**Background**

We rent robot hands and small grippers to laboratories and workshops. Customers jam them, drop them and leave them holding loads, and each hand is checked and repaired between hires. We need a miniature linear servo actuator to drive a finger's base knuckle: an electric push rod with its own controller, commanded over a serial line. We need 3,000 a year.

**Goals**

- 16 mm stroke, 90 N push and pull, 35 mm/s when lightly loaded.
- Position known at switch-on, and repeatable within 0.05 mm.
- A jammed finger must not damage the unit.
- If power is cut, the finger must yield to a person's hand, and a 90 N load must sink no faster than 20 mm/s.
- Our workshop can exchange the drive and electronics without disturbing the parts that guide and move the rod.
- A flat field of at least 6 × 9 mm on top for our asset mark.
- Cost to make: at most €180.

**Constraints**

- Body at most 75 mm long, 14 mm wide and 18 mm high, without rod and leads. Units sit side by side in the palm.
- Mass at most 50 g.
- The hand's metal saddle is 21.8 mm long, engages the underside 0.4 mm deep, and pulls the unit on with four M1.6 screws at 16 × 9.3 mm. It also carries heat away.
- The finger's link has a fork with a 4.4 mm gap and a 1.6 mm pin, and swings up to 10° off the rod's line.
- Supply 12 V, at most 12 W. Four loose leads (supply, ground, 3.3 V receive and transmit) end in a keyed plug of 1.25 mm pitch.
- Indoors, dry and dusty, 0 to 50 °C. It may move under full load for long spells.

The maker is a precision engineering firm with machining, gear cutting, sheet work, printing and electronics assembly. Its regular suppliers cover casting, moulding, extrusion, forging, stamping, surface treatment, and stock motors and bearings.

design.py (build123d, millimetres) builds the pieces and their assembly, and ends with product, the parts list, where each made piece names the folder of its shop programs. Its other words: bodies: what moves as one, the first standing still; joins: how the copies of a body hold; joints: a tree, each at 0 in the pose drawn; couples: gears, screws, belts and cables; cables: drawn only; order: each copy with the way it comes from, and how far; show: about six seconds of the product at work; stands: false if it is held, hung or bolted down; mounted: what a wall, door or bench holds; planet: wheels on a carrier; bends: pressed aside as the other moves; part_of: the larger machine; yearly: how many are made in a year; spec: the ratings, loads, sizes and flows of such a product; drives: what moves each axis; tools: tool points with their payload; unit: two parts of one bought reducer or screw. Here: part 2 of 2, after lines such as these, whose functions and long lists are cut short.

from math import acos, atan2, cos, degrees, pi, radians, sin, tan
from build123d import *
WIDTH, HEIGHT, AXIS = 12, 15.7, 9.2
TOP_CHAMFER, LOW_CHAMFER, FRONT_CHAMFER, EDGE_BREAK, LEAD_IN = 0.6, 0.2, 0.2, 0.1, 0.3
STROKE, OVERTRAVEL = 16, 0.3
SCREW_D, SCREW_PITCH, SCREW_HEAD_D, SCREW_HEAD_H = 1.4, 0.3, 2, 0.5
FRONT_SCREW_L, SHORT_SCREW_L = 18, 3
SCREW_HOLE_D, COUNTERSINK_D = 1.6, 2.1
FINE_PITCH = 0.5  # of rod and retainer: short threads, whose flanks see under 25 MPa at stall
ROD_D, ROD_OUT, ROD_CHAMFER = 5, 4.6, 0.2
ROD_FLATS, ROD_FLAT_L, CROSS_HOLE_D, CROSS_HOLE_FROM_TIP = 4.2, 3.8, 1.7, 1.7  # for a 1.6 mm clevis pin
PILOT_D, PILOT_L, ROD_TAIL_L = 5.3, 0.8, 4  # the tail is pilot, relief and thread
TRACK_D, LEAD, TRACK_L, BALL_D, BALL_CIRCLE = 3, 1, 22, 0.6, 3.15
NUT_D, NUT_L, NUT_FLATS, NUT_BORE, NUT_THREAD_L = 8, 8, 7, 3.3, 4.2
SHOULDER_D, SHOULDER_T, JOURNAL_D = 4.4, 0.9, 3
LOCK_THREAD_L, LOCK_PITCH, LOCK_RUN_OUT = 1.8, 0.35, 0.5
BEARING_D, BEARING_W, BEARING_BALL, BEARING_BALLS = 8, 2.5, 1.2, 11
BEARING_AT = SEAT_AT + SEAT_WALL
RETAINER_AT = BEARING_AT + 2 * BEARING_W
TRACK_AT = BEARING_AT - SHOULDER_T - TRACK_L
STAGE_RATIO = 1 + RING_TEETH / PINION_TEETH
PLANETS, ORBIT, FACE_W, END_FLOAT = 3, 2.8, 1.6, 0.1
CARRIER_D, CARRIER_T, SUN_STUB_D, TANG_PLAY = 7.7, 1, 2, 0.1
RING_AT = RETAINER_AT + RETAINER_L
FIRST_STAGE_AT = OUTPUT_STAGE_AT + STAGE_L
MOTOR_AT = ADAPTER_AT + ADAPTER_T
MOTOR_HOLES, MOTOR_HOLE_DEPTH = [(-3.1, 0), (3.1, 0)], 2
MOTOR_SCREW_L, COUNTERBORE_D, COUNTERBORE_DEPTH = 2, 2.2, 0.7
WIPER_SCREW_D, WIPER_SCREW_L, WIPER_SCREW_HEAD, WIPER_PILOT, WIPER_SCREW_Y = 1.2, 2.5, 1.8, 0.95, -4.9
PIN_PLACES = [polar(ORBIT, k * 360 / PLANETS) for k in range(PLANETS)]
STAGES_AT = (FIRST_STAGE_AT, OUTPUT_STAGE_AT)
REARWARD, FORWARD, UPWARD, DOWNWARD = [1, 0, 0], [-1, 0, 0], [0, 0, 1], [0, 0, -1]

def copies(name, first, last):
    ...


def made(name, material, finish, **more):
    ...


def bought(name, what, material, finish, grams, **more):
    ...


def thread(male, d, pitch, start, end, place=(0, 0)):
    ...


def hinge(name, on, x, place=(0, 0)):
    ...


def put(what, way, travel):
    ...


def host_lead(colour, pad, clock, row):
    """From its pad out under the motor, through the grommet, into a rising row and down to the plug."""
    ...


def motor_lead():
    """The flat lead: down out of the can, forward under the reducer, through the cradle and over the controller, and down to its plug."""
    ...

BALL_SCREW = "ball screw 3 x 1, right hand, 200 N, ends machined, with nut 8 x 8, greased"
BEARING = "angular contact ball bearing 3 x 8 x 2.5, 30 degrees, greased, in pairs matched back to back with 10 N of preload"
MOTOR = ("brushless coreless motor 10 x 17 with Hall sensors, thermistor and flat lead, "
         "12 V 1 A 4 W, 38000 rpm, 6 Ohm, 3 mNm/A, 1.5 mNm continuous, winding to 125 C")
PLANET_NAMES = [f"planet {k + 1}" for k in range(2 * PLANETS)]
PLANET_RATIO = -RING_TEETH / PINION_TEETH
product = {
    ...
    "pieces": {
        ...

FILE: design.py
        **made("Motor pinion", "alloy steel 42CrMo4", "steel"),
        **made("First carrier", "stainless steel 303", "stainless steel"),
        **made("Output carrier", "stainless steel 303", "stainless steel"),
        **made("Thrust washer", "spring steel", "steel"),
        **made("Motor adapter", "aluminium 7075-T6", "aluminium"),
        **made("Motor pad", "rubber CR", "black rubber"),
        **made("Driver board", "FR4", "blue plastic"),
        **made("Board cradle", "rubber NBR", "black rubber"),
        **made("Insulating film", "PET", "orange plastic"),
        **bought("Ball screw", BALL_SCREW, "bearing steel 100Cr6", "steel", 1.6,
                 threads=[thread(True, JOURNAL_D, LOCK_PITCH, RING_AT - TRACK_AT, RETAINER_AT - LOCK_RUN_OUT - TRACK_AT)]),
        **bought("Ball nut", BALL_SCREW, "bearing steel 100Cr6", "steel", 1.7, threads=[thread(False, ROD_D, FINE_PITCH, PILOT_L + EDGE_BREAK, NUT_THREAD_L)]),
        **bought("Bearing inner ring", BEARING, "bearing steel 100Cr6", "steel", 0.16),
        **bought("Bearing outer ring", BEARING, "bearing steel 100Cr6", "steel", 0.35),
        **bought("Motor stator", MOTOR, "steel", "nickel", 5.3,
                 threads=[thread(False, SCREW_D, SCREW_PITCH, 0, MOTOR_HOLE_DEPTH, hole) for hole in MOTOR_HOLES]),
        **bought("Motor rotor", MOTOR, "steel", "nickel", 1.2),
        **bought("Sensor strip", "linear potentiometer element 10 kOhm, conductive plastic track 18 mm with collector", "FR4", "green plastic", 0.03),
        **bought("Shim", "shim washer 3 x 4.5 x 0.1", "spring steel", "steel", 0.007),
        **bought("Planet pin", "hardened dowel pin 1 x 2.5", "bearing steel 100Cr6", "steel", 0.015),
        "Dowel": {"bought": "ISO2338 1.5x4"},
        **bought("Front screw", "pan head screw M1.4 x 18, PH00, locking patch", "stainless steel 304", "stainless steel", 0.19,
                 threads=[thread(True, SCREW_D, SCREW_PITCH, 0, -FRONT_SCREW_L)]),
        **bought("Flush screw", "countersunk screw M1.4 x 3, PH00, locking patch", "stainless steel 304", "stainless steel", 0.035,
                 threads=[thread(True, SCREW_D, SCREW_PITCH, (SCREW_D - COUNTERSINK_D) / 2, -SHORT_SCREW_L)]),
        **bought("Rear screw", "pan head screw M1.4 x 3, PH00, locking patch", "stainless steel 304", "stainless steel", 0.045,
                 threads=[thread(True, SCREW_D, SCREW_PITCH, 0, -SHORT_SCREW_L)]),
        **bought("Motor screw", "pan head screw M1.4 x 2, PH00, locking patch", "stainless steel 304", "stainless steel", 0.035,
                 threads=[thread(True, SCREW_D, SCREW_PITCH, 0, -MOTOR_SCREW_L)]),
        **bought("Wiper screw", "pan head thread-forming screw 1.2 x 2.5, cross recess PH000", "stainless steel 304", "stainless steel", 0.03,
                 threads=[thread(True, WIPER_SCREW_D, -0.25, 0, -WIPER_SCREW_L)]),
        **bought("Motor socket", "socket Hirose BM23FR0.6-16DS, 16 ways, three to a phase, 0.9 A", "PA6", "black plastic", 0.01),
        **bought("Motor plug", "plug Hirose BM23FR0.6-16DP on the flat lead, 16 ways, three to a phase, 0.9 A", "PA6", "orange plastic", 0.01),
        **bought("Host plug", "plug Molex 51021-0400, 4 ways, keyed, 12 V 1 A", "PA6", "white plastic", 0.1),
        **bought("Grommet", "strain relief grommet 2.8 for 0.8 mm sheet, moulded onto four leads", "TPE", "black plastic", 0.02),
    },
    "bodies": {
        "frame": [],
        "rod": ["Push rod-1", "Ball nut-1", "Guide ring-1", "Nut carrier-1", "Wiper-1", "Wiper screw-1"],
        "screw": ["Ball screw-1", *copies("Bearing inner ring", 1, 2), "Shim-1", "Locknut-1", "Output carrier-1", *copies("Planet pin", 4, 6)],
        "first carrier": ["First carrier-1", "Sun gear-1", *copies("Planet pin", 1, 3)],
        "rotor": ["Motor rotor-1", "Motor pinion-1"],
        **{name: [f"Planet-{k + 1}"] for k, name in enumerate(PLANET_NAMES)},
    },
    "joins": [
        ["Rod bush-1", "Front block-1", "press"],
        ["Top inset-1", "Front block-1", "glue"],
        ["End cushion-1", "Front block-1", "glue"],
        ["End cushion-2", "Bearing seat-1", "glue"],
        ["Nut carrier-1", "Ball nut-1", "glue"],
        ["Guide ring-1", "Ball nut-1", "glue"],
        # Thread locker. The rod is centred by its pilot and drawn home on its collar with 0.3 N m, about 300 N.
        ["Push rod-1", "Ball nut-1", "glue"],
        ["Locknut-1", "Ball screw-1", "glue"],
        ["Retainer-1", "Housing-1", "glue"],
        ["Sun gear-1", "First carrier-1", "press"],
        *[[name, "First carrier-1", "press"] for name in copies("Planet pin", 1, 3)],
        *[[name, "Output carrier-1", "press"] for name in copies("Planet pin", 4, 6)],
        ["Motor pinion-1", "Motor rotor-1", "glue"],  # the flat drives; nothing is pressed through the motor's bearings
        ["Gear cover-1", "Ring gear-1", "glue"],  # cured and cleaned before gears and grease go in
        ["Motor adapter-1", "Ring gear-1", "press"],
        ["Motor pad-1", "Rear plate-1", "glue"],
        ["Insulating film-1", "Driver board-1", "glue"],
        ["Sensor strip-1", "Driver board-1", "glue"],
        ["Grommet-1", "Driver board-1", "glue"],
        ["Board cradle-1", "Driver board-1", "glue"],
        ["Board cradle-1", "Ring gear-1", "glue"],
        ["Motor socket-1", "Driver board-1", "solder"],
        # The plug holds by its contacts and a friction lock, and comes out again
        ["Motor plug-1", "Motor socket-1", "press"],
    ],
    "joints": [
        # The range is the controller's; a cushion lies the overtravel beyond each end.
        {"name": "stroke", "type": "slide", "on": "frame", "moves": "rod", "at": [0, 0, AXIS], "axis": FORWARD, "range": [0, STROKE]},
        hinge("screw", "frame", BEARING_AT + BEARING_W),
        hinge("first carrier", "frame", FIRST_STAGE_AT + CARRIER_T / 2),
        hinge("rotor", "frame", MOTOR_AT),
        *[hinge(name, ("first carrier", "screw")[k // PLANETS], STAGES_AT[k // PLANETS] + CARRIER_T + FACE_W / 2, PIN_PLACES[k % PLANETS])
          for k, name in enumerate(PLANET_NAMES)],
    ],
    "couples": [
        {"follows": "screw", "drive": "stroke", "ratio": 360 / LEAD, "between": ["Ball screw-1", "Ball nut-1"], "unit": True},
        *[{"follows": PLANET_NAMES[k], "drive": "screw", "ratio": PLANET_RATIO, "between": [f"Planet-{k + 1}", "Ring gear-1"], "planet": True} for k in range(3, 6)],
        {"follows": "first carrier", "drive": "screw", "ratio": STAGE_RATIO, "between": ["Sun gear-1", "Planet-4"], "planet": True},
        *[{"follows": PLANET_NAMES[k], "drive": "first carrier", "ratio": PLANET_RATIO, "between": [f"Planet-{k + 1}", "Ring gear-1"], "planet": True} for k in range(3)],
        {"follows": "rotor", "drive": "first carrier", "ratio": STAGE_RATIO, "between": ["Motor pinion-1", "Planet-1"], "planet": True},
    ],
    "bends": [["Wiper-1", "Sensor strip-1"]],
    # 90 N takes 1.32 mNm and 0.5 A at the motor (16 : 1, lead 1, 80% and 85%), 150 N takes 2.2 mNm and 0.8 A; the limit is 0.9 A.
    # Behind diode and bridge the rod runs at 37 mm/s free, and at 28 mm/s under 90 N.
    # Holding 90 N loses 0.8 W, and may go on for good. Running under 90 N loses 3.5 W: the winding stands 50 K over the air on a
    # metal saddle of 8 K/W, and 95 K unmounted, where half the time is the limit. 150 N is for 2 s; the thermistor trips at 120 C.
    "drives": [{"joint": "stroke", "by": ["Motor stator-1", "Motor rotor-1"], "rated": 90, "peak": 150, "speed": 35, "brake": False}],
    "tools": [{"on": "Push rod-1", "at": [CROSS_HOLE_FROM_TIP - ROD_OUT, 0, AXIS], "payload_kg": 9}],
    # 12 V, 1 A peak, from the host: red and black leads, through fuse F1 and polarity diode D1 to the three-phase bridge U2.
    #   Motor: U2's outputs, motor socket, flat lead. U1 switches at 100 kHz, reads U2's three current signals in mid-pulse and limits their mean.
    #   Braking: Q1 conducts when the motor lifts the rail 2 V over the supply, and takes the 1.9 W of lowering 90 N at full speed.
    # 3.3 V, 25 mA, from the regulator U3: controller U1, sensor strip, Hall sensors and thermistor.
    #   Hall sensors and the winding's thermistor: flat lead and motor socket to U1.
    #   Sensor strip: three soldered pads (3.3 V, collector, ground) to U1's converter.
    #   Commands: white (receive) and blue (transmit) leads to U1's serial port.
    # There is no holding brake and no stop button: the host cuts the 12 V. Q1 then loads the motor through U2's diodes,
    # so that 9 kg sink at 16 mm/s and meet the cushion with 5 mJ.
    # If the thermistor trips with the 12 V on, U1 shorts the motor's phases through U2's lower switches, and 9 kg sink at 8 mm/s at most.
    "cables": [
        host_lead("blue", 0.5, 45, 1.5),
        host_lead("white", -0.5, 135, 0.5),
        host_lead("red", 1.5, 315, -0.5),
        host_lead("black", -1.5, 225, -1.5),
        motor_lead(),
    ],
    # One PFPE grease of NLGI 1, for -40 to 150 C and fit for sliding contacts, goes on the teeth and pins (30 mg), bearings, ball track,
    # bush, guide ring and sensor track as each is fitted. The screw's 7 g don't throw it.
    "order": [
        {"put": ["Housing-1"]},
        {"group": "carrier", "steps": [{"put": ["Nut carrier-1"]}, put("Wiper-1", FORWARD, 8), put("Wiper screw-1", FORWARD, 4)]},
        {"group": "thrust bearing", "steps": [
            {"put": ["Bearing seat-1"]},
            put("End cushion-2", FORWARD, 3),
            put(["Bearing inner ring-1", "Bearing outer ring-1"], REARWARD, 7),
            put(["Bearing inner ring-2", "Bearing outer ring-2"], REARWARD, 5),
        ]},
        {"group": "screw unit", "steps": [
            {"put": ["Ball screw-1", "Ball nut-1"]},
            put("Guide ring-1", REARWARD, 14),
            put("Push rod-1", FORWARD, 19),
            put("@carrier", FORWARD, 33),
            put("@thrust bearing", REARWARD, 11),
            put("Shim-1", REARWARD, 5),
            put("Locknut-1", REARWARD, 5),
        ]},
        put("@screw unit", REARWARD, 72),
        put("Retainer-1", REARWARD, 31),
        {"group": "output stage", "steps": [{"put": ["Output carrier-1"]}, put(copies("Planet pin", 4, 6), REARWARD, 3)]},
        {"group": "first stage", "steps": [{"put": ["First carrier-1"]}, put("Sun gear-1", FORWARD, 3), put(copies("Planet pin", 1, 3), REARWARD, 3)]},
        {"group": "motor", "steps": [
            {"put": ["Motor stator-1", "Motor rotor-1"]},
            put("Motor adapter-1", FORWARD, 5),
            put(copies("Motor screw", 1, 2), FORWARD, 5),
            put("Motor pinion-1", FORWARD, 3),
        ]},
        {"group": "gearmotor", "steps": [
            {"put": ["Ring gear-1"]},
            put("Gear cover-1", FORWARD, 3),
            put("@output stage", REARWARD, 9),
            put(copies("Planet", 4, 6), REARWARD, 8),
            put("Thrust washer-2", REARWARD, 6),
            put("@first stage", REARWARD, 8),
            put(copies("Planet", 1, 3), REARWARD, 5),
            put("Thrust washer-1", REARWARD, 3),
            put("@motor", REARWARD, 5),
        ]},
        {"group": "board", "steps": [
            {"put": ["Driver board-1"]},
            put(["Sensor strip-1", "Motor socket-1", "Board cradle-1"], UPWARD, 4),
            put("Insulating film-1", DOWNWARD, 3),
            put("Grommet-1", REARWARD, 3),  # with the four leads, which are soldered now
        ]},
        {"group": "drive", "steps": [{"put": ["@gearmotor"]}, put("@board", DOWNWARD, 5), put("Motor plug-1", UPWARD, 3)]},
        # Gripped by motor and board. The rod is drawn along, half a millimetre at most, until the tang drops into the carrier.
        put("@drive", REARWARD, 63),
        # The plate slides on along the leads, and off again without moving the board.
        {"group": "rear cover", "steps": [{"put": ["Rear plate-1"]}, put("Motor pad-1", FORWARD, 3)]},
        put("@rear cover", REARWARD, 6),
        put([*copies("Flush screw", 1, 4), "Rear screw-1"], REARWARD, 6),
        put("Dowel-1", FORWARD, 22),
        {"group": "nose", "steps": [{"put": ["Front block-1"]}, put("Rod bush-1", FORWARD, 5), put("End cushion-1", REARWARD, 14)]},
        put("@nose", FORWARD, 22),
        put("Front plate-1", FORWARD, 7),
        put(copies("Front screw", 1, 4), FORWARD, 24),
        put("Top inset-1", UPWARD, 3),
        put("Host plug-1", UPWARD, 5),  # pushed onto the crimped contacts once the leads are through the rear plate
    ],
    "show": [
        {"move": {"stroke": STROKE}, "seconds": 1.5},
        {"move": {"stroke": STROKE / 4}, "seconds": 1.2},
        {"move": {"stroke": STROKE * 3 / 4}, "seconds": 1},
        {"move": {"stroke": STROKE / 2}, "seconds": 0.8},
        {"move": {"stroke": 0}, "seconds": 1.5},
    ],
    "spec": {
        "grams": 35,
        "volts": 12,
        "watts": 12,
        "mates": [["Housing-1", "M1.6"]],
        "loads": [{"on": "Push rod-1", "newtons": 90, "way": REARWARD, "at": [CROSS_HOLE_FROM_TIP - ROD_OUT, 0, AXIS]},
                  {"on": "Push rod-1", "newtons": 90, "way": FORWARD, "at": [CROSS_HOLE_FROM_TIP - ROD_OUT, 0, AXIS]}],
    },
    "stands": False,
    "mounted": ["Housing-1"],
}
